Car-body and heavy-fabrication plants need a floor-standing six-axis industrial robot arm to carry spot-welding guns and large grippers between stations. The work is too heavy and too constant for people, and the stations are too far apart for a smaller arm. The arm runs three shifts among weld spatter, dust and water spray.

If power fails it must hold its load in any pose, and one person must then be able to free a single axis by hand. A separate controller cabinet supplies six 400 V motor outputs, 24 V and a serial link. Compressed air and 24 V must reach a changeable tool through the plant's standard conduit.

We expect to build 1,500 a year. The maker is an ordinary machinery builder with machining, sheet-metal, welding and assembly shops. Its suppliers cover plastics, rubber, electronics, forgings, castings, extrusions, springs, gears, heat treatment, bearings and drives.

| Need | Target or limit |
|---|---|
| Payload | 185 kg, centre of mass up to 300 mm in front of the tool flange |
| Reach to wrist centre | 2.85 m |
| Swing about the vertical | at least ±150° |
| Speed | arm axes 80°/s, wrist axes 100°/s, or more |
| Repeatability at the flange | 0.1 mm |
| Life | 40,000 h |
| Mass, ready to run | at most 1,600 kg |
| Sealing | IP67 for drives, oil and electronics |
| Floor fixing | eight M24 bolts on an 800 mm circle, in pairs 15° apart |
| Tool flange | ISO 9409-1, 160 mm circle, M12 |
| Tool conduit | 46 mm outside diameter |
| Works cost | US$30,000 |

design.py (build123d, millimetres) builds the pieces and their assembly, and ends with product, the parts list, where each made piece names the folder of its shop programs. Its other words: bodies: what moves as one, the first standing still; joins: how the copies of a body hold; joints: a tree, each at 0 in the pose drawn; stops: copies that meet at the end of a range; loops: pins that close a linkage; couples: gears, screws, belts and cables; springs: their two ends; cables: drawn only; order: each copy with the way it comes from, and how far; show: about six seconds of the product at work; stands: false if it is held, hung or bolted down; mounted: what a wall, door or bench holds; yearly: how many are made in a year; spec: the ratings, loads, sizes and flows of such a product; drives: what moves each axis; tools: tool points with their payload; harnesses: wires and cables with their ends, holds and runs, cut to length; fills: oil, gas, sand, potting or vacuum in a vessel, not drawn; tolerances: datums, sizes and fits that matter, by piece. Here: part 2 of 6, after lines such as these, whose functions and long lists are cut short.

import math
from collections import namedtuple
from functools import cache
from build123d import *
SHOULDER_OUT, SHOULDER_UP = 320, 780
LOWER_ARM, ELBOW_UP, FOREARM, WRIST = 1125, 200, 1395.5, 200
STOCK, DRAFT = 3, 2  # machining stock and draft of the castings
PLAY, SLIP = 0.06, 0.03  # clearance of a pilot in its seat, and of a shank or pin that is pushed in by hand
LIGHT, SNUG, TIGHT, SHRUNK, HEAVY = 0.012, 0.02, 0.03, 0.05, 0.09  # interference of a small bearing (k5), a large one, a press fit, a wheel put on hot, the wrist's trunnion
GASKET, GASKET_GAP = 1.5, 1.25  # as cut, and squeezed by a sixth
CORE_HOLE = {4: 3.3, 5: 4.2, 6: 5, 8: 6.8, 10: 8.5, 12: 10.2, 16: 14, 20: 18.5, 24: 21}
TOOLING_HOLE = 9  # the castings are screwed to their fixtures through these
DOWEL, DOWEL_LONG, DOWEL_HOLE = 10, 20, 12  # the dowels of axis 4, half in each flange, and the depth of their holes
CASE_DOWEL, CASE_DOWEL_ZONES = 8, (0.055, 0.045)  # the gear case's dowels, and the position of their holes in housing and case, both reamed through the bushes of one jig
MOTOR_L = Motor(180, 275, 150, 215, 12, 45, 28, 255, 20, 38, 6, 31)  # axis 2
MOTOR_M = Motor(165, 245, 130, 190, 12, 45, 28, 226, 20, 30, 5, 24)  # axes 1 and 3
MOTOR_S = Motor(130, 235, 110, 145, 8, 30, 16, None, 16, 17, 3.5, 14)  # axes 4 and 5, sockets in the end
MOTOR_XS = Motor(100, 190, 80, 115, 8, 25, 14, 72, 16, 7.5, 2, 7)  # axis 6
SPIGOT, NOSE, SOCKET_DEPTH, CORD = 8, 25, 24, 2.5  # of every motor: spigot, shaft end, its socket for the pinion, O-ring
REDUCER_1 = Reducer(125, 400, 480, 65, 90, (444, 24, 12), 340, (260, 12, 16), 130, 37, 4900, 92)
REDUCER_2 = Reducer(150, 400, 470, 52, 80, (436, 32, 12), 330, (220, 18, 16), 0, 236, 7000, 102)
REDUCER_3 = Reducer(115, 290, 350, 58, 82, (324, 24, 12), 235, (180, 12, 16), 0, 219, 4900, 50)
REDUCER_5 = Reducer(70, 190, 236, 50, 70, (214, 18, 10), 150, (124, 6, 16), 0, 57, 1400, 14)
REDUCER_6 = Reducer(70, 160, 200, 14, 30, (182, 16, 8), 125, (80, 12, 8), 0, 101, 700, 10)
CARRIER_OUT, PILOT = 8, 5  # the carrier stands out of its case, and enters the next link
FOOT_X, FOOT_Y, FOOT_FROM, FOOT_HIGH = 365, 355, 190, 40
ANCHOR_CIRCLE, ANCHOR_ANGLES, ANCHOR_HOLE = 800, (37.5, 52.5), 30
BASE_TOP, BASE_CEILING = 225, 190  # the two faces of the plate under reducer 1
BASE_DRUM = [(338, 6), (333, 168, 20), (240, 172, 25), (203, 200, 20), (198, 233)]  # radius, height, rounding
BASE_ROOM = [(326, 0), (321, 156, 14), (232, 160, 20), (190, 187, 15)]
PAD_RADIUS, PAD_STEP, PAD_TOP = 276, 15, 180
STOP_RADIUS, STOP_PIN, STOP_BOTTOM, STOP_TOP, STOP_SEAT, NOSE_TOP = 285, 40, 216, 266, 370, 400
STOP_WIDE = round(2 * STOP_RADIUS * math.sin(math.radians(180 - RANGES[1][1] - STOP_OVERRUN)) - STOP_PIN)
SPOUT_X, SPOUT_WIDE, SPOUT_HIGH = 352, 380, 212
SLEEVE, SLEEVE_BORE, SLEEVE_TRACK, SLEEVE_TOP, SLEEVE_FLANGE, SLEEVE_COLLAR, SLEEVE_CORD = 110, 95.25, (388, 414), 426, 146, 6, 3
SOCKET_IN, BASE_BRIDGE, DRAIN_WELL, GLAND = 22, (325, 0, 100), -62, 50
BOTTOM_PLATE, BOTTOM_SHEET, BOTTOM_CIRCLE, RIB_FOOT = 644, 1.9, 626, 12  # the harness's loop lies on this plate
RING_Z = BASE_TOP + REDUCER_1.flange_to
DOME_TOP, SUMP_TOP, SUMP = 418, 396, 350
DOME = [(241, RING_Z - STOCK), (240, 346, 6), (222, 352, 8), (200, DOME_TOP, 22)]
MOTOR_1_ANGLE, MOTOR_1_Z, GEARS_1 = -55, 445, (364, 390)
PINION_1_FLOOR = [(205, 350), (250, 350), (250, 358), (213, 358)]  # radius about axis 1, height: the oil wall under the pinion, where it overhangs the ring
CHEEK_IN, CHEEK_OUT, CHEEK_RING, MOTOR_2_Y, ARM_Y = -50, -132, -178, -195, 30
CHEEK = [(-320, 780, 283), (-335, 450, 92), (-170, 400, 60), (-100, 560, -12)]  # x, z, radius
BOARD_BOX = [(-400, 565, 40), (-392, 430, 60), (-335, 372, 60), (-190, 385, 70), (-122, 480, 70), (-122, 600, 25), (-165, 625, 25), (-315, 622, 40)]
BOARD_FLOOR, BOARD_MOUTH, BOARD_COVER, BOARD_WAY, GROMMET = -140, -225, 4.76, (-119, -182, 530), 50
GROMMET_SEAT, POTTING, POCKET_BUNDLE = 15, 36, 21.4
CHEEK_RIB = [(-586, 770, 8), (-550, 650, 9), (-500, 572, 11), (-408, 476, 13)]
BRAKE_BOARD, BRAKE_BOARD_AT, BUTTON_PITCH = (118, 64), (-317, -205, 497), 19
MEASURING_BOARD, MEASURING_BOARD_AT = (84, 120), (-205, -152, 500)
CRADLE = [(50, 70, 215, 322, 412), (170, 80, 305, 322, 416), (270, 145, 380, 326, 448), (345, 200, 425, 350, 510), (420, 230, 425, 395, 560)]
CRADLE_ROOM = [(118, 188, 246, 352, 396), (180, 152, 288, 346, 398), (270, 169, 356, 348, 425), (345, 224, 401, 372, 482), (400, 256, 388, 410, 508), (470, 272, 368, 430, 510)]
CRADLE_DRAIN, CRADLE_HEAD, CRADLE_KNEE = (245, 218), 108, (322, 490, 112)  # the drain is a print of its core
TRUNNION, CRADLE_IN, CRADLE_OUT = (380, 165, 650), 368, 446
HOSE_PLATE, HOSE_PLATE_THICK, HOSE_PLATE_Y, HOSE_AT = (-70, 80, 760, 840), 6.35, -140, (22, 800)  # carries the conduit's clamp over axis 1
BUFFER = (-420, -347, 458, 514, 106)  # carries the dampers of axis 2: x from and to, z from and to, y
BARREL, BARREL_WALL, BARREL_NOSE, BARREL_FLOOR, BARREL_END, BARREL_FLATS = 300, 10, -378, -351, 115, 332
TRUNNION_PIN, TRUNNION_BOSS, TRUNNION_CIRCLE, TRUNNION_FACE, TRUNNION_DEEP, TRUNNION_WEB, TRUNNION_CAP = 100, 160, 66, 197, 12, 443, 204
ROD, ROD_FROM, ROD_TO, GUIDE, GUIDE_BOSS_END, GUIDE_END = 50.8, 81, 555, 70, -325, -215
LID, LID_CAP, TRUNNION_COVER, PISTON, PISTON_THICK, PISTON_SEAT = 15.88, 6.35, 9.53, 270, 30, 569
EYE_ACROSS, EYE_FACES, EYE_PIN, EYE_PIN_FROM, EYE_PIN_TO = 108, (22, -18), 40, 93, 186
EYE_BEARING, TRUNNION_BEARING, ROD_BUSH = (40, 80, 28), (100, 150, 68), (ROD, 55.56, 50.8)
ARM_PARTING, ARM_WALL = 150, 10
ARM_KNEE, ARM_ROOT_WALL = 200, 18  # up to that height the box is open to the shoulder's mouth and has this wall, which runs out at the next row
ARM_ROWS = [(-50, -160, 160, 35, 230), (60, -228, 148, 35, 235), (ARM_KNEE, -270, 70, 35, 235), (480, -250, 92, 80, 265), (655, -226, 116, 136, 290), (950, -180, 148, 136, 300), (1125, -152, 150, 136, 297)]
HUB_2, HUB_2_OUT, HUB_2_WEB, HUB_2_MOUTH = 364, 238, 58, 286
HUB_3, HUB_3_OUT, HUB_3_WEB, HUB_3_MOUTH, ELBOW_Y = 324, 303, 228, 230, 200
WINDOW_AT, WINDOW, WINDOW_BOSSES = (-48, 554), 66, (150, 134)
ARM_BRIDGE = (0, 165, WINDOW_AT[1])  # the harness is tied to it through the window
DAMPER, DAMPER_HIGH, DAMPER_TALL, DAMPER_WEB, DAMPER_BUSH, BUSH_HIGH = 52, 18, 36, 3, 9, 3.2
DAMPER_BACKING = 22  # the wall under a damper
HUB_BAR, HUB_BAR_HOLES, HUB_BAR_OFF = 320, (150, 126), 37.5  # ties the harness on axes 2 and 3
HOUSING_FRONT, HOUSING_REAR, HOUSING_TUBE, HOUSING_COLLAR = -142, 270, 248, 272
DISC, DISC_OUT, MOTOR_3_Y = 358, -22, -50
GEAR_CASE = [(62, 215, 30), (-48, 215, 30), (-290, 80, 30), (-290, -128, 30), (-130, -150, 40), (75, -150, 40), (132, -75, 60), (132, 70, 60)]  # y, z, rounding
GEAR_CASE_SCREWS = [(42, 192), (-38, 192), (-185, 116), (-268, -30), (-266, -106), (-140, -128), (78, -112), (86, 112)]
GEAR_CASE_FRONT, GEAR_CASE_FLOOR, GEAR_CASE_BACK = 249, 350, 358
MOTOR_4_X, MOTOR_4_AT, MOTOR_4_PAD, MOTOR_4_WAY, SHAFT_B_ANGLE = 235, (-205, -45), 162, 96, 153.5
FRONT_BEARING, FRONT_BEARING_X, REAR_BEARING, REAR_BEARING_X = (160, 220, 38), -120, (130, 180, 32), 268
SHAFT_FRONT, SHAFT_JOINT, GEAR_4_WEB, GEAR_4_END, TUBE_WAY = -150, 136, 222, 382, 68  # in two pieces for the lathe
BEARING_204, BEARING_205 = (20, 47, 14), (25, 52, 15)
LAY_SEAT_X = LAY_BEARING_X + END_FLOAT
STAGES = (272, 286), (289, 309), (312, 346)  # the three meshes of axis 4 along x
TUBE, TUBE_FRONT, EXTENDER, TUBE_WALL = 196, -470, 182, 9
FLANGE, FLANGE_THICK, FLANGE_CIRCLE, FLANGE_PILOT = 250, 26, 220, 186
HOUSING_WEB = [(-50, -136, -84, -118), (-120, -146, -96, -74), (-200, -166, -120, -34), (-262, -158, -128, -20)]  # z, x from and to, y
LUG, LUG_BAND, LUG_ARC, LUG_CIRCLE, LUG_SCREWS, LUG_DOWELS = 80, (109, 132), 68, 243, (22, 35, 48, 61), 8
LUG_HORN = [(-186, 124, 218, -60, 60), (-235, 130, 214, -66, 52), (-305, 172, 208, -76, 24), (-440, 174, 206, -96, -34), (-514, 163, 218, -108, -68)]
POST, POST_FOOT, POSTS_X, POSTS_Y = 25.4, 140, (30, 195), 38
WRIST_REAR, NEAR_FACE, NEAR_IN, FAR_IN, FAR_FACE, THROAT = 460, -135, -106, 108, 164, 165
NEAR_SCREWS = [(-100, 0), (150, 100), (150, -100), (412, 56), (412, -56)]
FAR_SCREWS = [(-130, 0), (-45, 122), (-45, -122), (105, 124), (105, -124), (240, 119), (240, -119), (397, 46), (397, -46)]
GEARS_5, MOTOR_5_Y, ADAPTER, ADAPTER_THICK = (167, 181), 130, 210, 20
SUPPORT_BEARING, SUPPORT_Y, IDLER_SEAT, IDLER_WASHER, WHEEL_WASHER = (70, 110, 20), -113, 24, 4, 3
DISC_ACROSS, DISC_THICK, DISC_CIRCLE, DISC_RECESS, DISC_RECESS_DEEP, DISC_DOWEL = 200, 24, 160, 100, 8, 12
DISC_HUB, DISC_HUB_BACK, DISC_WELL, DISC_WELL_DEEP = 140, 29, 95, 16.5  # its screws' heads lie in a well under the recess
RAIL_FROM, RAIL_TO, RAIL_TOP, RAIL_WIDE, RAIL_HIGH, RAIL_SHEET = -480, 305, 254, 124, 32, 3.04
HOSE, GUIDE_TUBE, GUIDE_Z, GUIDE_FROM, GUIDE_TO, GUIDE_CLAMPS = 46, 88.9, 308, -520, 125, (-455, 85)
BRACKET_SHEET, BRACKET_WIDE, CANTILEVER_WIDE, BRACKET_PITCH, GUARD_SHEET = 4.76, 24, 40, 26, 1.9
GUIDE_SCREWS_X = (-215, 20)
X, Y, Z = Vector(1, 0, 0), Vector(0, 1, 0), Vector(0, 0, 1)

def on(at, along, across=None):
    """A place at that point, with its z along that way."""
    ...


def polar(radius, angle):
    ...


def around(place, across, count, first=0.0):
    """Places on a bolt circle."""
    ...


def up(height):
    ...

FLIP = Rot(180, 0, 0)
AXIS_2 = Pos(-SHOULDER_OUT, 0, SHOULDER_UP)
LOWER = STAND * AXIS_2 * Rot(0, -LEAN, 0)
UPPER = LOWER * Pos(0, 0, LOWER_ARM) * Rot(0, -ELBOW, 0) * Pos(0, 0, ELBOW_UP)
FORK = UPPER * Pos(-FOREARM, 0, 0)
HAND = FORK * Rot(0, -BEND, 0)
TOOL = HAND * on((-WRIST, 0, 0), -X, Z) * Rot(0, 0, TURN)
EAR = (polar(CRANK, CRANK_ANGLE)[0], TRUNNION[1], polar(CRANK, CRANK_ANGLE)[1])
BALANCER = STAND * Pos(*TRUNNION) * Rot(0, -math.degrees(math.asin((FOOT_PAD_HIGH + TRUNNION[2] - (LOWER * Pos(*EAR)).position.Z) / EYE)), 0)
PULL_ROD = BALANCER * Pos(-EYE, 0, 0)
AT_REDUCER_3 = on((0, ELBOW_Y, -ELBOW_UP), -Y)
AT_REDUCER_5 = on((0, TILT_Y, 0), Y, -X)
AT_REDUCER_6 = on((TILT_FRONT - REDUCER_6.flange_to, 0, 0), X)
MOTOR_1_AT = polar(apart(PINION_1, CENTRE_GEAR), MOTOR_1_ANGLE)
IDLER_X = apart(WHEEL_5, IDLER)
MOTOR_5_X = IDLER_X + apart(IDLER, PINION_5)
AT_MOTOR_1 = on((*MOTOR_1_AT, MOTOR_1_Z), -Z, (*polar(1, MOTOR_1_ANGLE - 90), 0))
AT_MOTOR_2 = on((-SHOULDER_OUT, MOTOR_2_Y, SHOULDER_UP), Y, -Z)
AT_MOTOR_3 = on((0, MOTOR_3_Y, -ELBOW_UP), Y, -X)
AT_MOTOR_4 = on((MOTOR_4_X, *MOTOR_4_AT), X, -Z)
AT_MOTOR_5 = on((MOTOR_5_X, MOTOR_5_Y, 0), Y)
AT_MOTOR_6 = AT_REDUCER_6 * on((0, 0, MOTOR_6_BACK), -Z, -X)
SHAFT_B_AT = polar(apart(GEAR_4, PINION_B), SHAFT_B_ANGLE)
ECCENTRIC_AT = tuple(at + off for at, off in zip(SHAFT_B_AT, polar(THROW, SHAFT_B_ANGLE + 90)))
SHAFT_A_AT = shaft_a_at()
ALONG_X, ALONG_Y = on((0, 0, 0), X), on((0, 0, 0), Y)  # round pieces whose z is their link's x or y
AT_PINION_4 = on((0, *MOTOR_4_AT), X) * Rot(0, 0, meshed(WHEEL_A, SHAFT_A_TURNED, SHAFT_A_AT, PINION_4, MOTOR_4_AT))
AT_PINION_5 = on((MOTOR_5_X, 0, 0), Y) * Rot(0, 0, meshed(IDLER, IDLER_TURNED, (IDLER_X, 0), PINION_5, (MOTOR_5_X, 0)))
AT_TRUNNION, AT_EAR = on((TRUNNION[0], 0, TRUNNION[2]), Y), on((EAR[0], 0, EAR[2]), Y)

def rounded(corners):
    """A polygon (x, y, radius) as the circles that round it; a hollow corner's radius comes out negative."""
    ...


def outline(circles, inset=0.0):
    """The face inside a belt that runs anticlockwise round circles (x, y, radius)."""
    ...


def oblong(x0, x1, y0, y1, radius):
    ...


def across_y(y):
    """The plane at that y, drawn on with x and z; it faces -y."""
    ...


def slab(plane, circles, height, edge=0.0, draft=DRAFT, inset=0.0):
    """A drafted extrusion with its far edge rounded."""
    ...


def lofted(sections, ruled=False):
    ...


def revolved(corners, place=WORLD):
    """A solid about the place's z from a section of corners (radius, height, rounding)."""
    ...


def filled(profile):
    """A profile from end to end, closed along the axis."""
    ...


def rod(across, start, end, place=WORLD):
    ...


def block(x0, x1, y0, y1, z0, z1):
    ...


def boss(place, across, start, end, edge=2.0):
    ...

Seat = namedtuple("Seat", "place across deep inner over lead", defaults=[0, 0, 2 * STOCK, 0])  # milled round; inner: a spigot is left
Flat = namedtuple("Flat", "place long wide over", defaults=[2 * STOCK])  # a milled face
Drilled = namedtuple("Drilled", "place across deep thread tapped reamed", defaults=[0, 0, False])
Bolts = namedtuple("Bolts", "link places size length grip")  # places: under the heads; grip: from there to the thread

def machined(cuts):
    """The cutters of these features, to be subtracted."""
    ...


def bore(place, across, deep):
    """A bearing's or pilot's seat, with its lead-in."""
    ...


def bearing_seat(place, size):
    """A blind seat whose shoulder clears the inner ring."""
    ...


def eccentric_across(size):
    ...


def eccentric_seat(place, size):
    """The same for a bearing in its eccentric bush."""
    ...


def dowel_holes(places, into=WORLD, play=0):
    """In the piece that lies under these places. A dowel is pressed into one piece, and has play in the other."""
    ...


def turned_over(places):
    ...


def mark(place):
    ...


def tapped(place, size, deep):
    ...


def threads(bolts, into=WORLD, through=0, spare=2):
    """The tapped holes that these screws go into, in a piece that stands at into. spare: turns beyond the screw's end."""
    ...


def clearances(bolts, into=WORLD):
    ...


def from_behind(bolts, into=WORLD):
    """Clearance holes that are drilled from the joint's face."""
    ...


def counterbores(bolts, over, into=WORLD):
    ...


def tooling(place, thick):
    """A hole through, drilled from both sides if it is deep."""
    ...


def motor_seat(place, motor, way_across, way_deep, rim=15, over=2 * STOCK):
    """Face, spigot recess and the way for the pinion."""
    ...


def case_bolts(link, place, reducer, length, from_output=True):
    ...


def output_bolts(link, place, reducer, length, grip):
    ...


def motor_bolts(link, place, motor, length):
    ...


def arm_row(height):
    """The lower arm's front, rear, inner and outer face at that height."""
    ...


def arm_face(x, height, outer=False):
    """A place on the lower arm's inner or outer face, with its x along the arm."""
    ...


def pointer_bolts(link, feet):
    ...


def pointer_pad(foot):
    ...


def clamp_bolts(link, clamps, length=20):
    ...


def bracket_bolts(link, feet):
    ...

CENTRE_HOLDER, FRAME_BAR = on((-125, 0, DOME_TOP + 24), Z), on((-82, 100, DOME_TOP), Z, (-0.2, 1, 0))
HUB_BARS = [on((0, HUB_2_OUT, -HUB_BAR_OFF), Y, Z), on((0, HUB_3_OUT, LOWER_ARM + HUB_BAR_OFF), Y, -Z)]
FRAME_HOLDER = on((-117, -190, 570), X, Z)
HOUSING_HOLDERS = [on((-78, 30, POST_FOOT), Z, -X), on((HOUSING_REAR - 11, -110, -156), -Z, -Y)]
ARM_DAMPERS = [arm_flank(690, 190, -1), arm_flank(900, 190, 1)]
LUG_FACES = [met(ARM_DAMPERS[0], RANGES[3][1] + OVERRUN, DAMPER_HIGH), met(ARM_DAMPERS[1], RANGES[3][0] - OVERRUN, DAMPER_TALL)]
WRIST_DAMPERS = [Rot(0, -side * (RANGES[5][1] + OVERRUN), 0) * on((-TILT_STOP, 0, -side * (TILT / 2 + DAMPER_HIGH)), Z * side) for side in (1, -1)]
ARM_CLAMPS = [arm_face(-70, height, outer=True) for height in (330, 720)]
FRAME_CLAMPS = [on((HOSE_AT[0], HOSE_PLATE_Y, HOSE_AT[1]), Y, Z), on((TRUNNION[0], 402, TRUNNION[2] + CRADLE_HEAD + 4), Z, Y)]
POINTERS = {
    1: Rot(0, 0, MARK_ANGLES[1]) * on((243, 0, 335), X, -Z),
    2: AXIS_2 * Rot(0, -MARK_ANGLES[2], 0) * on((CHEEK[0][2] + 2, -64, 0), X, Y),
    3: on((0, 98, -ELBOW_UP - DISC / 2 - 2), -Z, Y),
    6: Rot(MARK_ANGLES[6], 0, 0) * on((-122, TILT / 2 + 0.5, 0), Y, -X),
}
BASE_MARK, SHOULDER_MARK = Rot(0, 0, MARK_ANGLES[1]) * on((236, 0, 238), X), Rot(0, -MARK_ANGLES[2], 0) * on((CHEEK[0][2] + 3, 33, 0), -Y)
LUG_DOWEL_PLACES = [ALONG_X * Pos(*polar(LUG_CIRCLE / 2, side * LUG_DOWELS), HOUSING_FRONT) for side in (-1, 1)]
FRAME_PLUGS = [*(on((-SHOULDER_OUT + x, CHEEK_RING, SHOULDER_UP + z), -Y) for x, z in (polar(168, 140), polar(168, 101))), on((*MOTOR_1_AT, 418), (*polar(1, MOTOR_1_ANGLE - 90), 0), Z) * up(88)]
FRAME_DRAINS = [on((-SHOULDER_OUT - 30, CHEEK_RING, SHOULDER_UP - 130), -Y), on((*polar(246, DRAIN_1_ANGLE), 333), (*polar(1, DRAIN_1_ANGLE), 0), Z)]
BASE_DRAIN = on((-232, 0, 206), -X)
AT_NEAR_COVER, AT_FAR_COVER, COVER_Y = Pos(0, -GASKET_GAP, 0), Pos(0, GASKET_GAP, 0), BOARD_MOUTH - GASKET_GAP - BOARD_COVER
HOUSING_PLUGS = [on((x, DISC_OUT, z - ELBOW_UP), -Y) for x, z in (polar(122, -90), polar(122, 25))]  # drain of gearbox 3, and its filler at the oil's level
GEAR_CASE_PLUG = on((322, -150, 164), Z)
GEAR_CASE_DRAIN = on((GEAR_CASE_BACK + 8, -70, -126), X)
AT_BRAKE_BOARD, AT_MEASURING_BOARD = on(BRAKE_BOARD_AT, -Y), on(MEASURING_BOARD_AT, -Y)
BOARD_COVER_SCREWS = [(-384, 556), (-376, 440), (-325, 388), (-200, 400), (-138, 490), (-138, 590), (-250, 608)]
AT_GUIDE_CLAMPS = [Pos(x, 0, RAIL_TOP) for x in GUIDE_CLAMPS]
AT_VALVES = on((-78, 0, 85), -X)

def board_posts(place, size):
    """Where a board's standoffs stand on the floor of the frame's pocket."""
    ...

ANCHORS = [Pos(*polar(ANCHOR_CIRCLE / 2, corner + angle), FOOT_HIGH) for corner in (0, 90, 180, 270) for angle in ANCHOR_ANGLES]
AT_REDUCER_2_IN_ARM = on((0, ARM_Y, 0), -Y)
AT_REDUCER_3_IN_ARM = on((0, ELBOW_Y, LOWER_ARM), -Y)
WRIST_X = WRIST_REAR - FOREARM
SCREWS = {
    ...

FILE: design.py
    "Eye pin screw": Bolts(LOWER, [AT_EAR * up(EYE_PIN_TO)], 16, 120, EYE_PIN_TO - EYE_PIN_FROM),
    "Hub bar screw": Bolts(LOWER, [bar * Pos(0, side * y, BRACKET_SHEET) for bar, y in zip(HUB_BARS, HUB_BAR_HOLES) for side in (-1, 1)], 6, 16, BRACKET_SHEET),
    "Arm damper screw": Bolts(LOWER, [place * up(BUSH_HIGH) for place in ARM_DAMPERS], 6, 16, BUSH_HIGH),
    "Arm clamp screw": clamp_bolts(LOWER, ARM_CLAMPS),
    "Trunnion screw": Bolts(BALANCER, around(ALONG_Y * up(TRUNNION_WEB - TRUNNION[1]), TRUNNION_CIRCLE, 8), 12, 120, TRUNNION_WEB - TRUNNION[1] - TRUNNION_FACE + TRUNNION_DEEP),
    "Lid screw": Bolts(BALANCER, [on((BARREL_END + LID, *polar(163, corner + off)), X) for corner in range(30, 360, 60) for off in (-7, 7)], 10, 40, LID),
    "Lid cap screw": Bolts(BALANCER, around(on((BARREL_END + LID + LID_CAP, 0, 0), X), 128, 6), 6, 16, LID_CAP),
    "Guide screw": Bolts(BALANCER, around(on((BARREL_NOSE - 8, 0, 0), -X), 96, 4, 45), 6, 20, 8),
    "Piston screw": Bolts(PULL_ROD, [on((ROD_TO + PISTON_THICK, 0, 0), X)], 24, 80, PISTON_THICK),
    "Reducer 3 screw": case_bolts(UPPER, AT_REDUCER_3, REDUCER_3, 45),
    "Motor 3 screw": motor_bolts(UPPER, AT_MOTOR_3, MOTOR_M, 40),
    "Motor 4 screw": motor_bolts(UPPER, AT_MOTOR_4, MOTOR_S, 30),
    "Gear case screw": Bolts(UPPER, [on((HOUSING_REAR + 76, y, z), X) for y, z in GEAR_CASE_SCREWS], 8, 90, 76),
    "Lug screw": Bolts(UPPER, [ALONG_X * Pos(*polar(LUG_CIRCLE / 2, side * angle), HOUSING_FRONT - LUG) * FLIP for side in (-1, 1) for angle in LUG_SCREWS], 10, 100, LUG),
    "Elbow pointer screw": pointer_bolts(UPPER, [POINTERS[3]]),
    "Pinion 4 screw": Bolts(UPPER, [AT_PINION_4 * up(STAGES[0][1] + 1)], 5, 60, STAGES[0][1] - 1 - MOTOR_4_X),
    "Guide tube screw": Bolts(UPPER, [Pos(x, 0, GUIDE_Z + GUIDE_TUBE / 2) for x in GUIDE_SCREWS_X], 6, 8, 0),
    "Housing bracket screw": bracket_bolts(UPPER, HOUSING_HOLDERS),
    "Rail screw": Bolts(UPPER, [Pos(x, y, RAIL_TOP) for x in POSTS_X for y in (-POSTS_Y, POSTS_Y)], 10, 130, RAIL_TOP - POST_FOOT),
    "Guide clamp screw": Bolts(UPPER, [place * Pos(0, y, -RAIL_SHEET) * FLIP for place in AT_GUIDE_CLAMPS for y in (-36, 36)], 8, 16, RAIL_SHEET),
    "Gear hub screw": Bolts(UPPER, around(ALONG_X * up(GEAR_4_WEB), 89, 12), 10, 100, GEAR_4_WEB - SHAFT_JOINT),
    "Tube screw": Bolts(UPPER, around(on((SHAFT_FRONT - 24, 0, 0), -X), 134, 12, 15), 12, 45, 24),
    "Extender screw": Bolts(UPPER, around(on((TUBE_FRONT - FLANGE_THICK, 0, 0), -X), FLANGE_CIRCLE, 12, 15), 12, 50, FLANGE_THICK),
    "Wrist screw": Bolts(UPPER, around(on((WRIST_X + FLANGE_THICK, 0, 0), X), FLANGE_CIRCLE, 12, 15), 12, 45, FLANGE_THICK),
    "Reducer 5 screw": case_bolts(FORK, AT_REDUCER_5, REDUCER_5, 40, from_output=False),
    "Adapter screw": Bolts(FORK, around(on((MOTOR_5_X, MOTOR_5_Y + ADAPTER_THICK, 0), Y), 191, 6, 30), 8, 35, ADAPTER_THICK),
    "Motor 5 screw": motor_bolts(FORK, AT_MOTOR_5, MOTOR_S, 30),
    "Near cover screw": Bolts(FORK, [AT_NEAR_COVER * on((x, NEAR_FACE - 12, z), -Y) for x, z in NEAR_SCREWS], 8, 30, 12 + GASKET_GAP),
    "Far cover screw": Bolts(FORK, [AT_FAR_COVER * on((x, FAR_FACE + 14, z), Y) for x, z in FAR_SCREWS], 8, 30, 14 + GASKET_GAP),
    "Idler screw": Bolts(FORK, [on((IDLER_X, GEARS_5[1] + IDLER_WASHER, 0), Y)], 8, 60, GEARS_5[1] + IDLER_WASHER - FAR_FACE + IDLER_SEAT),
    "Wheel 5 screw": Bolts(FORK, [on((0, GEARS_5[1] + WHEEL_WASHER, 0), Y)], 8, 20, WHEEL_WASHER),
    "Pinion 5 screw": Bolts(FORK, [AT_PINION_5 * up(GEARS_5[1] + 1)], 5, 60, GEARS_5[1] - 1 - MOTOR_5_Y),
    "Wrist damper screw": Bolts(FORK, [place * up(BUSH_HIGH) for place in WRIST_DAMPERS], 6, 16, BUSH_HIGH),
    "Wrist pointer screw": pointer_bolts(HAND, [POINTERS[6]]),
    "Tilt screw": Bolts(HAND, [AT_REDUCER_5 * Pos(*polar(REDUCER_5.out[0] / 2, pillar + off), 58) for pillar in (60, 180, 300) for off in (-12, 12)], REDUCER_5.out[2], 80, 58),
    "Reducer 6 screw": case_bolts(HAND, AT_REDUCER_6, REDUCER_6, 30),
    "Motor 6 screw": motor_bolts(HAND, AT_MOTOR_6, MOTOR_XS, 20),
    "Disc screw": output_bolts(HAND, AT_REDUCER_6, REDUCER_6, 20, WRIST + AT_REDUCER_6.position.X - DISC_WELL_DEEP),
    "Tool screw": Bolts(TOOL, around(up(21), DISC_CIRCLE, 6, 30), 12, 40, 21),
    "Valve screw": Bolts(TOOL, [AT_VALVES * Pos(0, y, 8) for y in (-27, 27)], 6, 16, 8),
}


# ================================================================ base
def quadrants(shape):
    return [shape, shape.mirror(Plane.XZ), shape.mirror(Plane.YZ), shape.mirror(Plane.XZ).mirror(Plane.YZ)]


def base_gusset(reach):
    """A rib from the edge of a foot up to the drum; it runs along x."""
    rows = [(FOOT_HIGH - 10, reach - 3, 13), (115, reach - 42, 11), (140, reach - 62, 10), (162, reach - 98, 8)]
    return lofted([up(z) * outline(oblong(200, end, -half, half, half - 1)) for z, end, half in rows], ruled=True)


@cache
def base_outside():
    sole = BASE_DRUM[0][1]
    foot = rounded([(FOOT_X, FOOT_Y, 40), (FOOT_FROM, FOOT_Y, 14), (FOOT_FROM, FOOT_FROM, 14), (FOOT_X, FOOT_FROM, 14)])
    with BuildPart() as base:
        add(revolved(filled(BASE_DRUM)))
        add(quadrants(slab(Plane.XY.offset(sole), foot, FOOT_HIGH + 2 - sole, edge=5) + slab(Plane.XY.offset(sole), foot, -sole - STOCK)))
        add(quadrants(Pos(0, FOOT_FROM + 15, 0) * base_gusset(FOOT_X)))
        add(quadrants(Pos(FOOT_FROM + 15, 0, 0) * Rot(0, 0, 90) * base_gusset(FOOT_Y)))
        pad = slab(Plane.XY.offset(160), rounded([(PAD_RADIUS - 36, -19, 5), (PAD_RADIUS + 36, -24, 5), (PAD_RADIUS + 36, 24, 5), (PAD_RADIUS - 36, 19, 5)]), PAD_TOP - 160, edge=2)
        add([Rot(0, 0, angle) * pad for angle in base_pads()])
        add(slab(Plane.XY.offset(sole), oblong(250, SPOUT_X + 12, -SPOUT_WIDE / 2 - 7, SPOUT_WIDE / 2 + 7, 22), SPOUT_HIGH - sole, edge=10) & block(0, SPOUT_X, -300, 300, 0, 300))
        add(slab(Plane.XY.offset(190), oblong(252, 325, -STOP_WIDE / 2, STOP_WIDE / 2, 8), STOP_TOP - 190, edge=4, draft=1))
        add(slab(Plane.XY.offset(165), oblong(BASE_DRAIN.position.X, -180, -21, 21, 4), 56, draft=0))
        add(BASE_MARK * slab(Plane.XY, oblong(-12, 12, -76, 6, 4), -26, draft=0))
        add(slab(Plane.XY.offset(200), oblong(-380, -262, -58, 58, 16), -130, edge=8), mode=Mode.SUBTRACT)
    return base.part


def base_pads():
    """Angles of the pads that take the movable stops of axis 1."""
    return [side * angle for side in (-1, 1) for angle in range(3 * PAD_STEP, 180, PAD_STEP)]


FOOT_HOLES = [Drilled(Pos(sx * x, sy * y, FOOT_HIGH + 2), TOOLING_HOLE, FOOT_HIGH + 8) for x, y in ((335, 325), (290, 332), (342, 285)) for sx in (-1, 1) for sy in (-1, 1)]
PAD_HOLES = [tapped(Pos(*polar(PAD_RADIUS, angle), PAD_TOP), 12, 26) for angle in base_pads()]


@cache
def base_room():
    with BuildPart() as room:
        add(revolved(filled(BASE_ROOM)))
        add(rod(SLEEVE - 2 * STOCK, 150, BASE_TOP + 30))
        add(slab(Plane.XY, oblong(262, SPOUT_X + 30, -145, 145, 14), 192, edge=12, draft=0))
        add(slab(Plane.XY.offset(58), oblong(-400, -250, -70, 70, 26), 150, draft=0), mode=Mode.SUBTRACT)
        add([Rot(0, 0, angle) * slab(across_y(5), rounded([(345, RIB_FOOT), (345, 200), (190, 200), (190, 165), (300, RIB_FOOT)]), 10, draft=0) for angle in (45, 135, 225, 315)], mode=Mode.SUBTRACT)
        add([rod(20, -30, -BOTTOM_SHEET, place) for place in SCREWS["Bottom screw"].places], mode=Mode.SUBTRACT)
        add(rod(16, -170, 170, on(BASE_BRIDGE, Y)), mode=Mode.SUBTRACT)  # the harness is tied to this bridge
    return room.part


def base_cuts():
    top, ceiling = up(BASE_TOP + PILOT), on((0, 0, BASE_CEILING), -Z)
    middle = (FOOT_FROM + FOOT_X) / 2
    return [
        *(Flat(on((sx * middle, sy * middle, 0), -Z), 200, 200) for sx in (-1, 1) for sy in (-1, 1)),
        Seat(ceiling, REDUCER_1.out[0] + 34),
        Seat(ceiling, SLEEVE + 1.6 * SLEEVE_CORD, SLEEVE_CORD + 1, lead=0.5),  # squeezes the O-ring by a fifth
        *(bore(place * up(-FOOT_HIGH) * FLIP, 45, 12) for place in (ANCHORS[1], ANCHORS[5])),  # for the mount's two guide sleeves
        Seat(top, 410),
        bore(top, REDUCER_1.carrier + PLAY, PILOT),
        Seat(up(BASE_TOP), SLEEVE + PLAY, BASE_TOP - BASE_CEILING - 2, over=1),
        *(Seat(place * up(-FOOT_HIGH) * FLIP, ANCHOR_HOLE, FOOT_HIGH + 2.5, over=1) for place in ANCHORS),
        *(Seat(place, 48) for place in ANCHORS),
        *FOOT_HOLES,
        *clearances(SCREWS["Base screw"]),
        *threads(SCREWS["Box screw"]),
        *threads(SCREWS["Sleeve screw"]),
        *threads(SCREWS["Bottom screw"]),
        *PAD_HOLES,
        Drilled(BASE_DRAIN, CORE_HOLE[20], DRAIN_WELL - 3 - BASE_DRAIN.position.X, 20, 17),
        Drilled(Pos(DRAIN_WELL, 0, BASE_TOP), 8, BASE_TOP - BASE_DRAIN.position.Z),  # drains the gap between the sleeve and reducer 1
        mark(BASE_MARK),
    ]


def make_base():
    with BuildPart() as base:
        add(base_outside())
        add(base_room(), mode=Mode.SUBTRACT)
        add(machined(base_cuts()), mode=Mode.SUBTRACT)
    return base.part


# ================================================================ frame
AT_CHEEK = on((-SHOULDER_OUT, 0, SHOULDER_UP), -Y)  # on axis 2; its z is -y


FRAME_TOOLING_Z = [*tooling(Pos(-318, 18, NOSE_TOP), 84), *tooling(Pos(*CRADLE_DRAIN, 428), 40), *tooling(Pos(*polar(231, -15), 351), 40), *tooling(AT_MOTOR_1 * Pos(*polar(MOTOR_M.circle / 2, -45)) * FLIP, 95)]
MOTOR_2_HOLES = threads(SCREWS["Motor 2 screw"], through=31)
FRAME_TOOLING_Y = [hole for angle in (22, 70, 145, 165) for hole in tooling(AT_CHEEK * Pos(*polar(269, angle), -CHEEK_OUT), 80)]


def buffer():
    return slab(across_y(CHEEK_OUT + 10), oblong(*BUFFER[:4], 3), CHEEK_OUT + 10 - BUFFER[4], draft=0)


def cradle_loft(rows, radius):
    return lofted([across_y(y) * outline(oblong(x0, x1, z0, z1, radius)) for y, x0, x1, z0, z1 in rows])


@cache
def frame_outside():
    pedestal = AT_MOTOR_1 * up(-STOCK)
    with BuildPart() as frame:
        add(revolved(filled(DOME)))
        add(slab(across_y(CHEEK_IN - 2), CHEEK, CHEEK_IN - 2 - CHEEK_OUT, edge=11))
        add(revolved(filled([(242, -CHEEK_IN - STOCK), (243, 70), (262, 70), (258, -CHEEK_OUT - 1), (200, 158, 10), (196, -CHEEK_RING, 8)]), AT_CHEEK))
        add(slab(across_y(CHEEK_RING + 5), oblong(-SHOULDER_OUT - 99, -SHOULDER_OUT + 99, SHOULDER_UP - 99, SHOULDER_UP + 99, 18), CHEEK_RING + 5 - MOTOR_2_Y + STOCK))
        add(slab(across_y(CHEEK_OUT + 20), rounded(BOARD_BOX), CHEEK_OUT + 20 - BOARD_MOUTH + STOCK, draft=1, inset=-2))
        add(slab(Plane.XY.offset(NOSE_TOP), [(-STOP_RADIUS - 45, -2, 42), (-345, -95, 30), (-150, -120, 30), (-150, 110, 30)], RING_Z + 3 - NOSE_TOP, edge=14))
        add(pedestal * slab(Plane.XY, oblong(-88, 88, -88, 88, 20), MOTOR_1_Z + STOCK - 350, edge=14, draft=0))
        add(cradle_loft(CRADLE, 30))
        add(slab(across_y(CRADLE_IN), [(TRUNNION[0], TRUNNION[2], CRADLE_HEAD), CRADLE_KNEE], CRADLE_IN - CRADLE_OUT + 8, edge=12))
        add(boss(AT_TRUNNION, TRUNNION_CAP + 2, CRADLE_OUT - 20, CRADLE_OUT + STOCK, 0))
        add(FRAME_CLAMPS[1] * slab(Plane.XY, oblong(-22, 22, -56, 56, 8), -30, draft=0))
        add(slab(across_y(CHEEK_OUT + 10), oblong(-585, -545, 800, 840, 5), 22, edge=2))  # pad for a calibration gauge
        add([slab(across_y(CHEEK_OUT + 12), list(pair), 22 + 2 * k, edge=5) for k, pair in enumerate(zip(CHEEK_RIB, CHEEK_RIB[1:]))])
        add(slab(across_y(HOSE_PLATE_Y), oblong(HOSE_PLATE[0] - 2, HOSE_PLATE[0] + 28, *HOSE_PLATE[2:], 8), -28, draft=0))
        add([pointer_pad(POINTERS[axis]) for axis in (1, 2)])
        add(rod(GROMMET + 14, -GROMMET_SEAT, 0, on(BOARD_WAY, X)))
        add(AXIS_2 * slab(across_y(CHEEK_IN - 4), [(*polar(r, 122), 26) for r in (200, 268)], 92, edge=8))  # lifting lug
        add(buffer())
        add(CENTRE_HOLDER * slab(Plane.XY, oblong(-12, BRACKET_PITCH + 12, -12, 12, 8), -30, draft=0))
        add(FRAME_HOLDER * slab(Plane.XY, oblong(-12, BRACKET_PITCH + 12, -14, 14, 8), -22, draft=0))
        add(rod(32, -20, 0, FRAME_DRAINS[1]))
    return frame.part


@cache
def frame_room():
    with BuildPart() as room:
        add(revolved(filled([(REDUCER_1.body / 2 - STOCK, RING_Z - 10), (REDUCER_1.body / 2 - STOCK, RING_Z + 14), (203, RING_Z + 14), (203, 353, 4), (SUMP / 2 + 6, 368, 10), (SUMP / 2, SUMP_TOP, 8)])))
        add(rod(SLEEVE + 8, SUMP_TOP - 10, DOME_TOP + 10))
        add(rod(84, 352, MOTOR_1_Z + 10, Pos(*MOTOR_1_AT, 0)) - revolved(PINION_1_FLOOR))
        add(revolved(filled([(REDUCER_2.body / 2 - STOCK, 40), (REDUCER_2.body / 2 - STOCK, 72), (203, 72), (203, 90, 6), (244, 92, 8), (244, 116, 10), (203, 128, 6), (182, 140, 8), (180, 164, 8)]), AT_CHEEK))
        add(rod(84, 150, -MOTOR_2_Y + 10, AT_CHEEK))
        add(board_pocket())
        add(rod(GROMMET - 2 * STOCK, -GROMMET_SEAT - 11, 24, on(BOARD_WAY, X)))  # the cables' way into the pocket
        add(slab(across_y(CHEEK_IN + 1), rounded([(-330, 428, 14), (-146, 446, 14), (-140, 578, 8), (-235, 528, 200), (-330, 518, 14)]), 62, edge=10, draft=0))
        add(slab(Plane.XY.offset(RING_Z - 10), [(-328, -86, 24), (-262, -86, 24)], 100, edge=10, draft=0))
        add(slab(across_y(CHEEK_IN - 22), rounded([(-452, 540, 10), (-398, 436, 14), (-310, 436, 6), (-310, 508, 6)]), 36, edge=5, draft=0))
        add(slab(Plane.XY.offset(372), [(-270, -88, 19), (-205, -90, 19)], 30, edge=8, draft=0))
        add(slab(Plane.XY.offset(RING_Z - 10), [(-262, 46, 17)], 75, edge=8, draft=0))
        add(cradle_loft(CRADLE_ROOM, 20))
        add(rod(50, RING_Z - 20, 360, Pos(*CRADLE_DRAIN)))
        add(rod(TRUNNION_BEARING[1] - 16, CRADLE_IN - 10, CRADLE_OUT + 10, AT_TRUNNION))
        add(rod(TRUNNION_BEARING[1] - 2 * STOCK, CRADLE_IN + 10 + STOCK, CRADLE_OUT + 10, AT_TRUNNION))
    return room.part

def board_pocket():
    pocket = slab(across_y(BOARD_FLOOR), rounded(BOARD_BOX), BOARD_FLOOR - BOARD_MOUTH + 10, draft=0, inset=9)
    lugs = [rod(20, 0, 120, on((x, BOARD_FLOOR + 5, z), -Y)) for x, z in BOARD_COVER_SCREWS]
    return pocket.cut(*lugs, rod(424, 100, 172, AT_CHEEK), FRAME_HOLDER * block(-11, 42, -18, 18, -22, 0), Pos(BOARD_WAY) * block(-GROMMET_SEAT, 0, -50, 50, -40, 40))


def frame_cuts():
    ring, cheek, cradle = on((0, 0, RING_Z), -Z), on((-SHOULDER_OUT, CHEEK_IN, SHOULDER_UP), Y), AT_TRUNNION * up(CRADLE_OUT)
    stop = on((-STOP_RADIUS, 0, RING_Z + 4), -Z)
    return [
        Seat(ring, 486),
        bore(ring, REDUCER_1.body + PLAY, 15),
        Seat(stop, STOP_PIN + 10),
        bore(stop, STOP_PIN, STOP_SEAT - RING_Z - 4),
        *motor_seat(AT_MOTOR_1, MOTOR_M, 88, 40),
        bore(up(SUMP_TOP) * FLIP, SLEEVE + 20, 13),
        Seat(cheek, 488),
        bore(cheek, REDUCER_2.body + PLAY, 23),
        Seat(cradle, TRUNNION_CAP + 12),
        bore(cradle, TRUNNION_BEARING[1] - SNUG, TRUNNION_BEARING[2] - STOCK - 1),
        Seat(cradle * up(STOCK + 1 - TRUNNION_BEARING[2]), TRUNNION_BEARING[1] - SNUG, STOCK + 1, over=0.1),  # down to the shoulder
        *motor_seat(AT_MOTOR_2, MOTOR_L, 88, 35),
        Flat(on((-260, BOARD_MOUTH, 498), -Y), 300, 280),
        *(hole for name in ("Reducer 1", "Motor 1", "Reducer 2", "Trunnion cover", "Battery", "Board cover", "Frame bracket", "Frame damper", "Frame pointer", "Hose plate", "Cradle clamp")
          for hole in threads(SCREWS[name + " screw"])),
        Drilled(on(BOARD_WAY, X), GROMMET, GROMMET_SEAT + 1),
        *clearances(SCREWS["Stop pin screw"]),
        *(tapped(post, 4, 9) for post in board_posts(AT_BRAKE_BOARD, BRAKE_BOARD) + board_posts(AT_MEASURING_BOARD, MEASURING_BOARD)),
        *(Drilled(place, CORE_HOLE[20], 50, 20, 17) for place in FRAME_PLUGS + FRAME_DRAINS),
        *MOTOR_2_HOLES,
        *FRAME_TOOLING_Z,
        *FRAME_TOOLING_Y,
    ]


def make_frame():
    with BuildPart() as frame:
        add(frame_outside())
        add(frame_room(), mode=Mode.SUBTRACT)
        add(machined(frame_cuts()), mode=Mode.SUBTRACT)
    return frame.part


# ================================================================ lower arm
EAR_FACE = TRUNNION[1] - EYE_BEARING[2] / 2
ARM_TOOLING = [hole for x, y, z, thick in ((188, 115, -48, 23), (-190, 35, 125, ARM_ROOT_WALL + 4), (-96, ELBOW_Y - PILOT, LOWER_ARM + 118, 100), (96, ELBOW_Y - PILOT, LOWER_ARM + 118, 100)) for hole in tooling(on((x, y, z), -Y), thick)]


def arm_section(height, front, rear, inner, outer, wall=0):
    """A box with its two outer corners bevelled, widest at the parting."""
    slope, bevel = math.tan(math.radians(DRAFT)), 48
    front, rear, inner, outer, bevel = front + wall, rear - wall, inner + wall, outer - wall, bevel - 0.6 * wall
    half = [(slope * (ARM_PARTING - inner), inner, 3 if wall else 10), (0, ARM_PARTING), (slope * (outer - bevel - ARM_PARTING), outer - bevel, 22 - wall), (bevel, outer, 22 - wall)]
    return up(height) * outline(rounded([(rear - x, *rest) for x, *rest in half] + [(front + x, *rest) for x, *rest in half[::-1]]))


def arm_hub(height, across, inner, outer):
    r, slope = across / 2, math.tan(math.radians(DRAFT))
    back = [(r - slope * (ARM_PARTING - inner), inner)] if inner < ARM_PARTING else []
    return revolved(filled([*back, (r, max(inner, ARM_PARTING)), (r - 2, outer - 32, 15), (r - 22, outer, 6)]), on((0, 0, height), Y))


@cache
def lower_arm_outside():
    ear = [(EAR[0], EAR[2], 42), (110, 60, 60), (80, -95, 50)]
    with BuildPart() as arm:
        add(lofted([arm_section(*row) for row in ARM_ROWS], ruled=True))
        add(arm_hub(0, HUB_2, ARM_Y - PILOT - STOCK, HUB_2_OUT))
        add(arm_hub(LOWER_ARM, HUB_3, 160, HUB_3_OUT))
        add(slab(across_y(135), ear, 95, edge=12))
        add(boss(AT_EAR, 52, 130, EAR_FACE + STOCK, 0))
        add([boss(on(place.position, -Y), 24, -12, 11, 3) for place in window_bosses()])
        add(rod(26, -20, 0, SHOULDER_MARK))
        add(revolved(filled([(190, 100), (186, ELBOW_Y - PILOT, 10)]), on((0, 0, LOWER_ARM), Y)) - rod(REDUCER_3.carrier + 50, ELBOW_Y - PILOT - STOCK, 250, on((0, 0, LOWER_ARM), Y)), mode=Mode.SUBTRACT)
    return arm.part


def window_bosses():
    return [arm_face(WINDOW_AT[0] + sx * WINDOW_BOSSES[0] / 2, WINDOW_AT[1] + sz * WINDOW_BOSSES[1] / 2) for sx in (-1, 1) for sz in (-1, 1)]


@cache
def lower_arm_room():
    rows = [(20, *arm_row(20)), *ARM_ROWS[1:-1], (1060, *arm_row(1060))]
    window = WINDOW / 2
    with BuildPart() as room:
        add(lofted([arm_section(*row, wall=ARM_ROOT_WALL if row[0] <= ARM_KNEE else ARM_WALL) for row in rows], ruled=True))
        add(rod(396, 0, ELBOW_Y + 7, on((0, 0, LOWER_ARM), Y)), mode=Mode.SUBTRACT)
        add([rod(across, 0, web + STOCK, on((0, 0, height), Y)) for height, across, web in ((0, 340, HUB_2_WEB), (LOWER_ARM, 260, HUB_3_WEB))], mode=Mode.SUBTRACT)
        add([revolved(filled([(38, -DAMPER_BACKING), (56, -ARM_WALL + 2)]), place) for place in ARM_DAMPERS], mode=Mode.SUBTRACT)
        add([rod(26, -22, 0, clamp * Pos(0, y, 0)) for clamp in ARM_CLAMPS for y in (-42, 42)], mode=Mode.SUBTRACT)
        add(rod(16, -70, 120, on(ARM_BRIDGE, Y)), mode=Mode.SUBTRACT)
        add(revolved(filled([(160, HUB_2_WEB + STOCK, 10), (168, 190, 20), (HUB_2_MOUTH / 2, 222, 10), (HUB_2_MOUTH / 2, 270)]), ALONG_Y))
        add(revolved(filled([(140, HUB_3_WEB + STOCK, 10), (146, 268, 12), (HUB_3_MOUTH / 2, 290, 6), (HUB_3_MOUTH / 2, 335)]), on((0, 0, LOWER_ARM), Y)))
        add(slab(across_y(270), [(-40, 70, 70), (-175, 120, 48)], 84, draft=0))
        add(rod(150, 0, 80, ALONG_Y))
        add(slab(across_y(20), [(187, -76, 16), (196, -8, 16)], -95, edge=8, draft=0))
        add(slab(across_y(130), oblong(WINDOW_AT[0] - window, WINDOW_AT[0] + window, WINDOW_AT[1] - window, WINDOW_AT[1] + window, 20), 80, draft=0))
    return room.part


def lower_arm_cuts():
    shoulder, elbow = AT_REDUCER_2_IN_ARM * up(PILOT), AT_REDUCER_3_IN_ARM * up(PILOT)
    return [
        Seat(shoulder, HUB_2 + 4),
        bore(shoulder, REDUCER_2.carrier + PLAY, PILOT),
        Seat(elbow, REDUCER_3.carrier + 56),
        bore(elbow, REDUCER_3.carrier + PLAY, PILOT),
        Seat(ALONG_Y * up(HUB_2_WEB), REDUCER_2.out[0] + 28),
        Seat(on((0, HUB_3_WEB, LOWER_ARM), Y), REDUCER_3.out[0] + 28, inner=REDUCER_3.out[0] - 44),
        Seat(AT_EAR * up(EAR_FACE), 60),
        bore(AT_EAR * up(EAR_FACE), EYE_PIN, EAR_FACE - EYE_PIN_FROM),
        *clearances(SCREWS["Shoulder screw"]),
        *clearances(SCREWS["Elbow screw"]),
        *(hole for name in ("Eye pin", "Hub bar", "Arm damper", "Arm clamp") for hole in threads(SCREWS[name + " screw"])),
        *(tapped(on(place.position, -Y) * up(11), 8, 12) for place in window_bosses()),
        mark(SHOULDER_MARK),
        mark(on((0, ELBOW_Y - PILOT, LOWER_ARM - DISC / 2 + 7), -Y)),
        *ARM_TOOLING,
    ]


def make_lower_arm():
    with BuildPart() as arm:
        add(lower_arm_outside())
        add(lower_arm_room(), mode=Mode.SUBTRACT)
        add(machined(lower_arm_cuts()), mode=Mode.SUBTRACT)
    return arm.part


# ================================================================ arm housing
AT_DISC = on((0, 0, -ELBOW_UP), Y)  # on axis 3; its z is y
DISC_IN = ELBOW_Y - REDUCER_3.flange_to
HOUSING_TOOLING = [hole for x, y, z, thick in ((-50, 56, 131, 112), (5, 56, 131, 112), (182, 88, -145, 16)) for hole in tooling(on((x, y, z), Y), thick)]
MOTOR_4_SEATS = [Seat(AT_MOTOR_4 * FLIP, MOTOR_4_PAD + 2), bore(AT_MOTOR_4 * FLIP, MOTOR_S.spigot + PLAY, SPIGOT + 1)]
HOUSING_DRAIN, HOUSING_FILLER = (Drilled(place, CORE_HOLE[20], 26, 20, 23) for place in HOUSING_PLUGS)


@cache
def arm_housing_outside():
    tube, collar = HOUSING_TUBE / 2, HOUSING_COLLAR / 2
    with BuildPart() as housing:
        add(revolved(filled([(collar - 2, HOUSING_FRONT - STOCK), (collar, -92, 20), (tube, -60, 30), (tube, GEAR_CASE_FRONT + 12)]), ALONG_X) & block(-200, 300, -200, GEAR_CASE[-1][0], -200, 200))
        add(slab(Plane.YZ.offset(HOUSING_REAR + STOCK), rounded(GEAR_CASE), GEAR_CASE_FRONT - HOUSING_REAR - STOCK, edge=8))
        add(slab(Plane.YZ.offset(GEAR_CASE_FRONT + 5), [(*MOTOR_4_AT, MOTOR_4_PAD / 2)], MOTOR_4_X - STOCK - GEAR_CASE_FRONT - 5))
        add(revolved(filled([(DISC / 2 - 8, DISC_OUT, 14), (DISC / 2 - 6, 70, 6), (DISC / 2, 78, 6), (DISC / 2, DISC_IN + STOCK)]), AT_DISC))
        add(slab(across_y(DISC_OUT + 5), oblong(-90, 90, -ELBOW_UP - 90, -ELBOW_UP + 90, 16), DISC_OUT + 5 - MOTOR_3_Y + STOCK))
        add(slab(across_y(88), rounded([(-138, -60, 10), (-168, -200, 10), (100, -335, 10), (170, -215, 90), (GEAR_CASE_FRONT + 8, -142, 10), (GEAR_CASE_FRONT + 8, -60, 10)]), 98, edge=8))
        add(slab(Plane.XY.offset(POST_FOOT), oblong(-125, 55, -56, 56, 16), -60, draft=0))
        add(slab(Plane.XY.offset(POST_FOOT), oblong(POSTS_X[1] - 20, POSTS_X[1] + 20, -56, 56, 16), -60, draft=0))
        add(slab(across_y(-90), oblong(-50, 40, -48, 52, 10), 42, edge=3))  # pad for extra equipment
        add(HOUSING_HOLDERS[1] * slab(Plane.XY, oblong(-12, BRACKET_PITCH + 12, -10, 10, 6), -25, draft=0))
        add(lofted([up(z) * outline(rounded([(front, 40, 8), (rear - 20, side, 9), (rear, side, 9), (rear, 40, 8)])) for z, front, rear, side in HOUSING_WEB]))
        add(pointer_pad(POINTERS[3]))
    return housing.part


@cache
def arm_housing_room():
    front, rear = FRONT_BEARING_X + FRONT_BEARING[2], REAR_BEARING_X - REAR_BEARING[2]
    with BuildPart() as room:
        add(revolved(filled([(112, -55, 10), (112, rear - 16, 10)]), ALONG_X))
        add(revolved(filled([(157, -40), (157, DISC_IN + 20)]), AT_DISC), mode=Mode.SUBTRACT)
        add(rod(2 * 176, 84, DISC_IN + 20, AT_DISC), mode=Mode.SUBTRACT)
        add([rod(28, -24, 0, place * up(-SCREWS["Rail screw"].grip)) for place in SCREWS["Rail screw"].places], mode=Mode.SUBTRACT)
        add(revolved(filled([(FRONT_BEARING[1] / 2 - STOCK, HOUSING_FRONT - 20), (FRONT_BEARING[1] / 2 - STOCK, front - STOCK), (100, front - STOCK), (100, front + 6), (80, front + 20), (80, rear + STOCK), (REAR_BEARING[1] / 2 - STOCK, rear + STOCK), (REAR_BEARING[1] / 2 - STOCK, HOUSING_REAR + 20)]), ALONG_X))
        add(revolved(filled([(REDUCER_3.body / 2 - STOCK, DISC_IN + 20), (REDUCER_3.body / 2 - STOCK, DISC_IN - 14), (147, DISC_IN - 14), (147, 82, 3), (130, 78, 3), (128, 66, 4), (108, 56, 10), (106, DISC_OUT + 12, 8)]), AT_DISC))
        add(revolved(filled([(146, DISC_OUT + 19, 12), (146, 68, 12)]), AT_DISC) - rod(2 * 122, -200, 200, ALONG_X))
        add(rod(80, MOTOR_3_Y - 20, 0, AT_DISC))
        add(rod(MOTOR_4_WAY - 2 * STOCK, -20, HOUSING_REAR - MOTOR_4_X + 20, AT_MOTOR_4))
        add(slab(across_y(76), rounded([(150, -118, 8), (168, -185, 8), (232, -132, 4), (232, -118, 4)]), 110, draft=0))
    return room.part


def arm_housing_cuts():
    front, rear, disc = on((HOUSING_FRONT, 0, 0), -X), ALONG_X * up(HOUSING_REAR), AT_DISC * up(DISC_IN)
    return [
        Seat(front, HOUSING_COLLAR + 4, over=30),
        bore(front, FRONT_BEARING[1] - TIGHT, FRONT_BEARING_X + FRONT_BEARING[2] - HOUSING_FRONT),
        *(Flat(on((HOUSING_REAR, y, 32), X), 250, 390) for y in (-185, 30)),
        Seat(rear * Pos(*MOTOR_4_AT), MOTOR_4_WAY, HOUSING_REAR - MOTOR_4_X + STOCK + 0.5, over=1),
        *MOTOR_4_SEATS,
        bore(rear, REAR_BEARING[1] - TIGHT, HOUSING_REAR - REAR_BEARING_X + REAR_BEARING[2]),
        *bearing_seat(rear * Pos(*SHAFT_A_AT), BEARING_204),
        *eccentric_seat(rear * Pos(*ECCENTRIC_AT), BEARING_204),
        Seat(disc, DISC + 2, over=20),
        bore(disc, REDUCER_3.body + PLAY, 15),
        *motor_seat(AT_MOTOR_3, MOTOR_M, 84, 48, rim=9.5, over=40),
        *(hole for name in ("Reducer 3", "Motor 3", "Motor 4", "Housing bracket", "Rail", "Lug", "Elbow pointer") for hole in threads(SCREWS[name + " screw"])),
        *dowel_holes(turned_over(LUG_DOWEL_PLACES)),
        mark(on((HOUSING_FRONT, 0, FRONT_BEARING[1] / 2 + 8), -X)),
        *threads(SCREWS["Gear case screw"], through=HOUSING_REAR - GEAR_CASE_FRONT),
        *(Drilled(rear * Pos(*at), CASE_DOWEL, DOWEL_HOLE, reamed=True) for at in GEAR_CASE_DOWELS),
        HOUSING_DRAIN,
        HOUSING_FILLER,
        *HOUSING_TOOLING,
        *(tapped(on((x, -132, z), -Y), 8, 12) for x in (-35, 25) for z in (-33, 37)),
    ]


GEAR_CASE_DOWELS = [(2, 200), (-205, -122)]


def make_arm_housing():
    with BuildPart() as housing:
        add(arm_housing_outside())
        add(arm_housing_room(), mode=Mode.SUBTRACT)
        add(machined(arm_housing_cuts()), mode=Mode.SUBTRACT)
    return housing.part


@cache
def gear_case_outside():
    with BuildPart() as case:
        add(slab(Plane.YZ.offset(HOUSING_REAR - STOCK), rounded(GEAR_CASE), GEAR_CASE_BACK - HOUSING_REAR + STOCK, edge=14, draft=1.2))
        add(boss(ALONG_X, 180, GEAR_CASE_BACK - 4, 368, 5))
        add(slab(Plane.YZ.offset(GEAR_CASE_BACK - 4), [(*SHAFT_B_AT, 43), (*SHAFT_A_AT, 34)], 21, edge=8))
        add(rod(34, -30, 0, GEAR_CASE_PLUG))
        add(boss(GEAR_CASE_DRAIN, 36, -24, 0))
    return case.part


@cache
def gear_case_room():
    with BuildPart() as room:
        add(slab(Plane.YZ.offset(HOUSING_REAR - 10), rounded(GEAR_CASE), GEAR_CASE_FLOOR - HOUSING_REAR + 10, edge=3, draft=1.2, inset=9))
        for radius, spots in ((11, GEAR_CASE_SCREWS), (9, GEAR_CASE_DOWELS)):  # bosses that run out into the wall
            add([slab(Plane.YZ.offset(250), [(y, z, radius), (1.2 * y + 15, 1.2 * z - 6, radius)], 110, draft=0) for y, z in spots], mode=Mode.SUBTRACT)
        add(rod(132, GEAR_CASE_FLOOR - 5, 385, ALONG_X))
    return room.part


def gear_case_cuts():
    joint, seat_a, seat_b = on((HOUSING_REAR, 0, 0), -X), on((LAY_SEAT_X, *SHAFT_A_AT), -X), on((LAY_SEAT_X, *ECCENTRIC_AT), -X)
    return [
        Flat(on((HOUSING_REAR, -79, 32), -X), 440, 390),
        Seat(seat_a, BEARING_204[1] + 8),
        *bearing_seat(seat_a, BEARING_204),
        Seat(seat_b, eccentric_across(BEARING_205) + 8),
        *eccentric_seat(seat_b, BEARING_205),
        Seat(ALONG_X * up(366), 190),
        bore(ALONG_X * up(366), 150, 12),
        *counterbores(SCREWS["Gear case screw"], 16),
        *clearances(SCREWS["Gear case screw"]),
        *(Drilled(joint * Pos(y, -z), CASE_DOWEL + SLIP, DOWEL_HOLE, reamed=True) for y, z in GEAR_CASE_DOWELS),
        Drilled(GEAR_CASE_PLUG, CORE_HOLE[20], 32, 20, 17),
        Drilled(GEAR_CASE_DRAIN, CORE_HOLE[20], 24, 20, 19),
    ]


def make_gear_case():
    with BuildPart() as case:
        add(gear_case_outside())
        add(gear_case_room(), mode=Mode.SUBTRACT)
        add(machined(gear_case_cuts()), mode=Mode.SUBTRACT)
    return case.part


@cache
def stop_lug_outside():
    inner, outer = LUG_BAND
    sector = slab(Plane.YZ.offset(HOUSING_FRONT + STOCK), rounded([(0, 0), polar(400, -LUG_ARC), polar(400, LUG_ARC)]), -LUG - STOCK, draft=0)
    with BuildPart() as lug:
        add(lofted([Plane.YZ.offset(x) * outline(oblong(y0, y1, z0, z1, 6)) for x, y0, y1, z0, z1 in LUG_HORN], ruled=True))
        add([face * block(-80, 80, -45, 60, -20, 0) for face in LUG_FACES], mode=Mode.SUBTRACT)
        add(sector & revolved([(inner, HOUSING_FRONT + STOCK), (outer, HOUSING_FRONT + STOCK), (outer, HOUSING_FRONT - LUG), (inner, HOUSING_FRONT - LUG)], ALONG_X))
        add(slab(Plane.XY.offset(-30), rounded([(-196, inner + 1, 3), (-232, inner + 1, 20), (-290, 176, 3), (-196, 176, 3)]), 60, draft=0))
    return lug.part


def stop_lug_cuts():
    return [Flat(on((HOUSING_FRONT, 86, 0), X), 116, 270), *from_behind(SCREWS["Lug screw"]), *dowel_holes(LUG_DOWEL_PLACES, play=SLIP)]


def make_stop_lug():
    with BuildPart() as lug:
        add(stop_lug_outside())
        add(machined(stop_lug_cuts()), mode=Mode.SUBTRACT)
    return lug.part


# ================================================================ forearm
def side_ribs(start, end, wide, high):
    """The flat ribs along both sides of a tube."""
    return [slab(across_y(side * 70), oblong(start, end, -wide / 2, wide / 2, 8), -side * (high - 70), edge=4, draft=5) for side in (-1, 1)]


@cache
def forearm_tube_outside():
    front, r = TUBE_FRONT + FLANGE_THICK + 4, TUBE / 2
    with BuildPart() as tube:
        add(revolved(filled([(FLANGE / 2, TUBE_FRONT - STOCK), (FLANGE / 2, front, 6), (r - 4, front, 5), (r, SHAFT_FRONT - 20), (r, SHAFT_FRONT + PILOT + STOCK)]), ALONG_X))
        add(side_ribs(front - 5, SHAFT_FRONT - 12, 66, r + 4))
    return tube.part
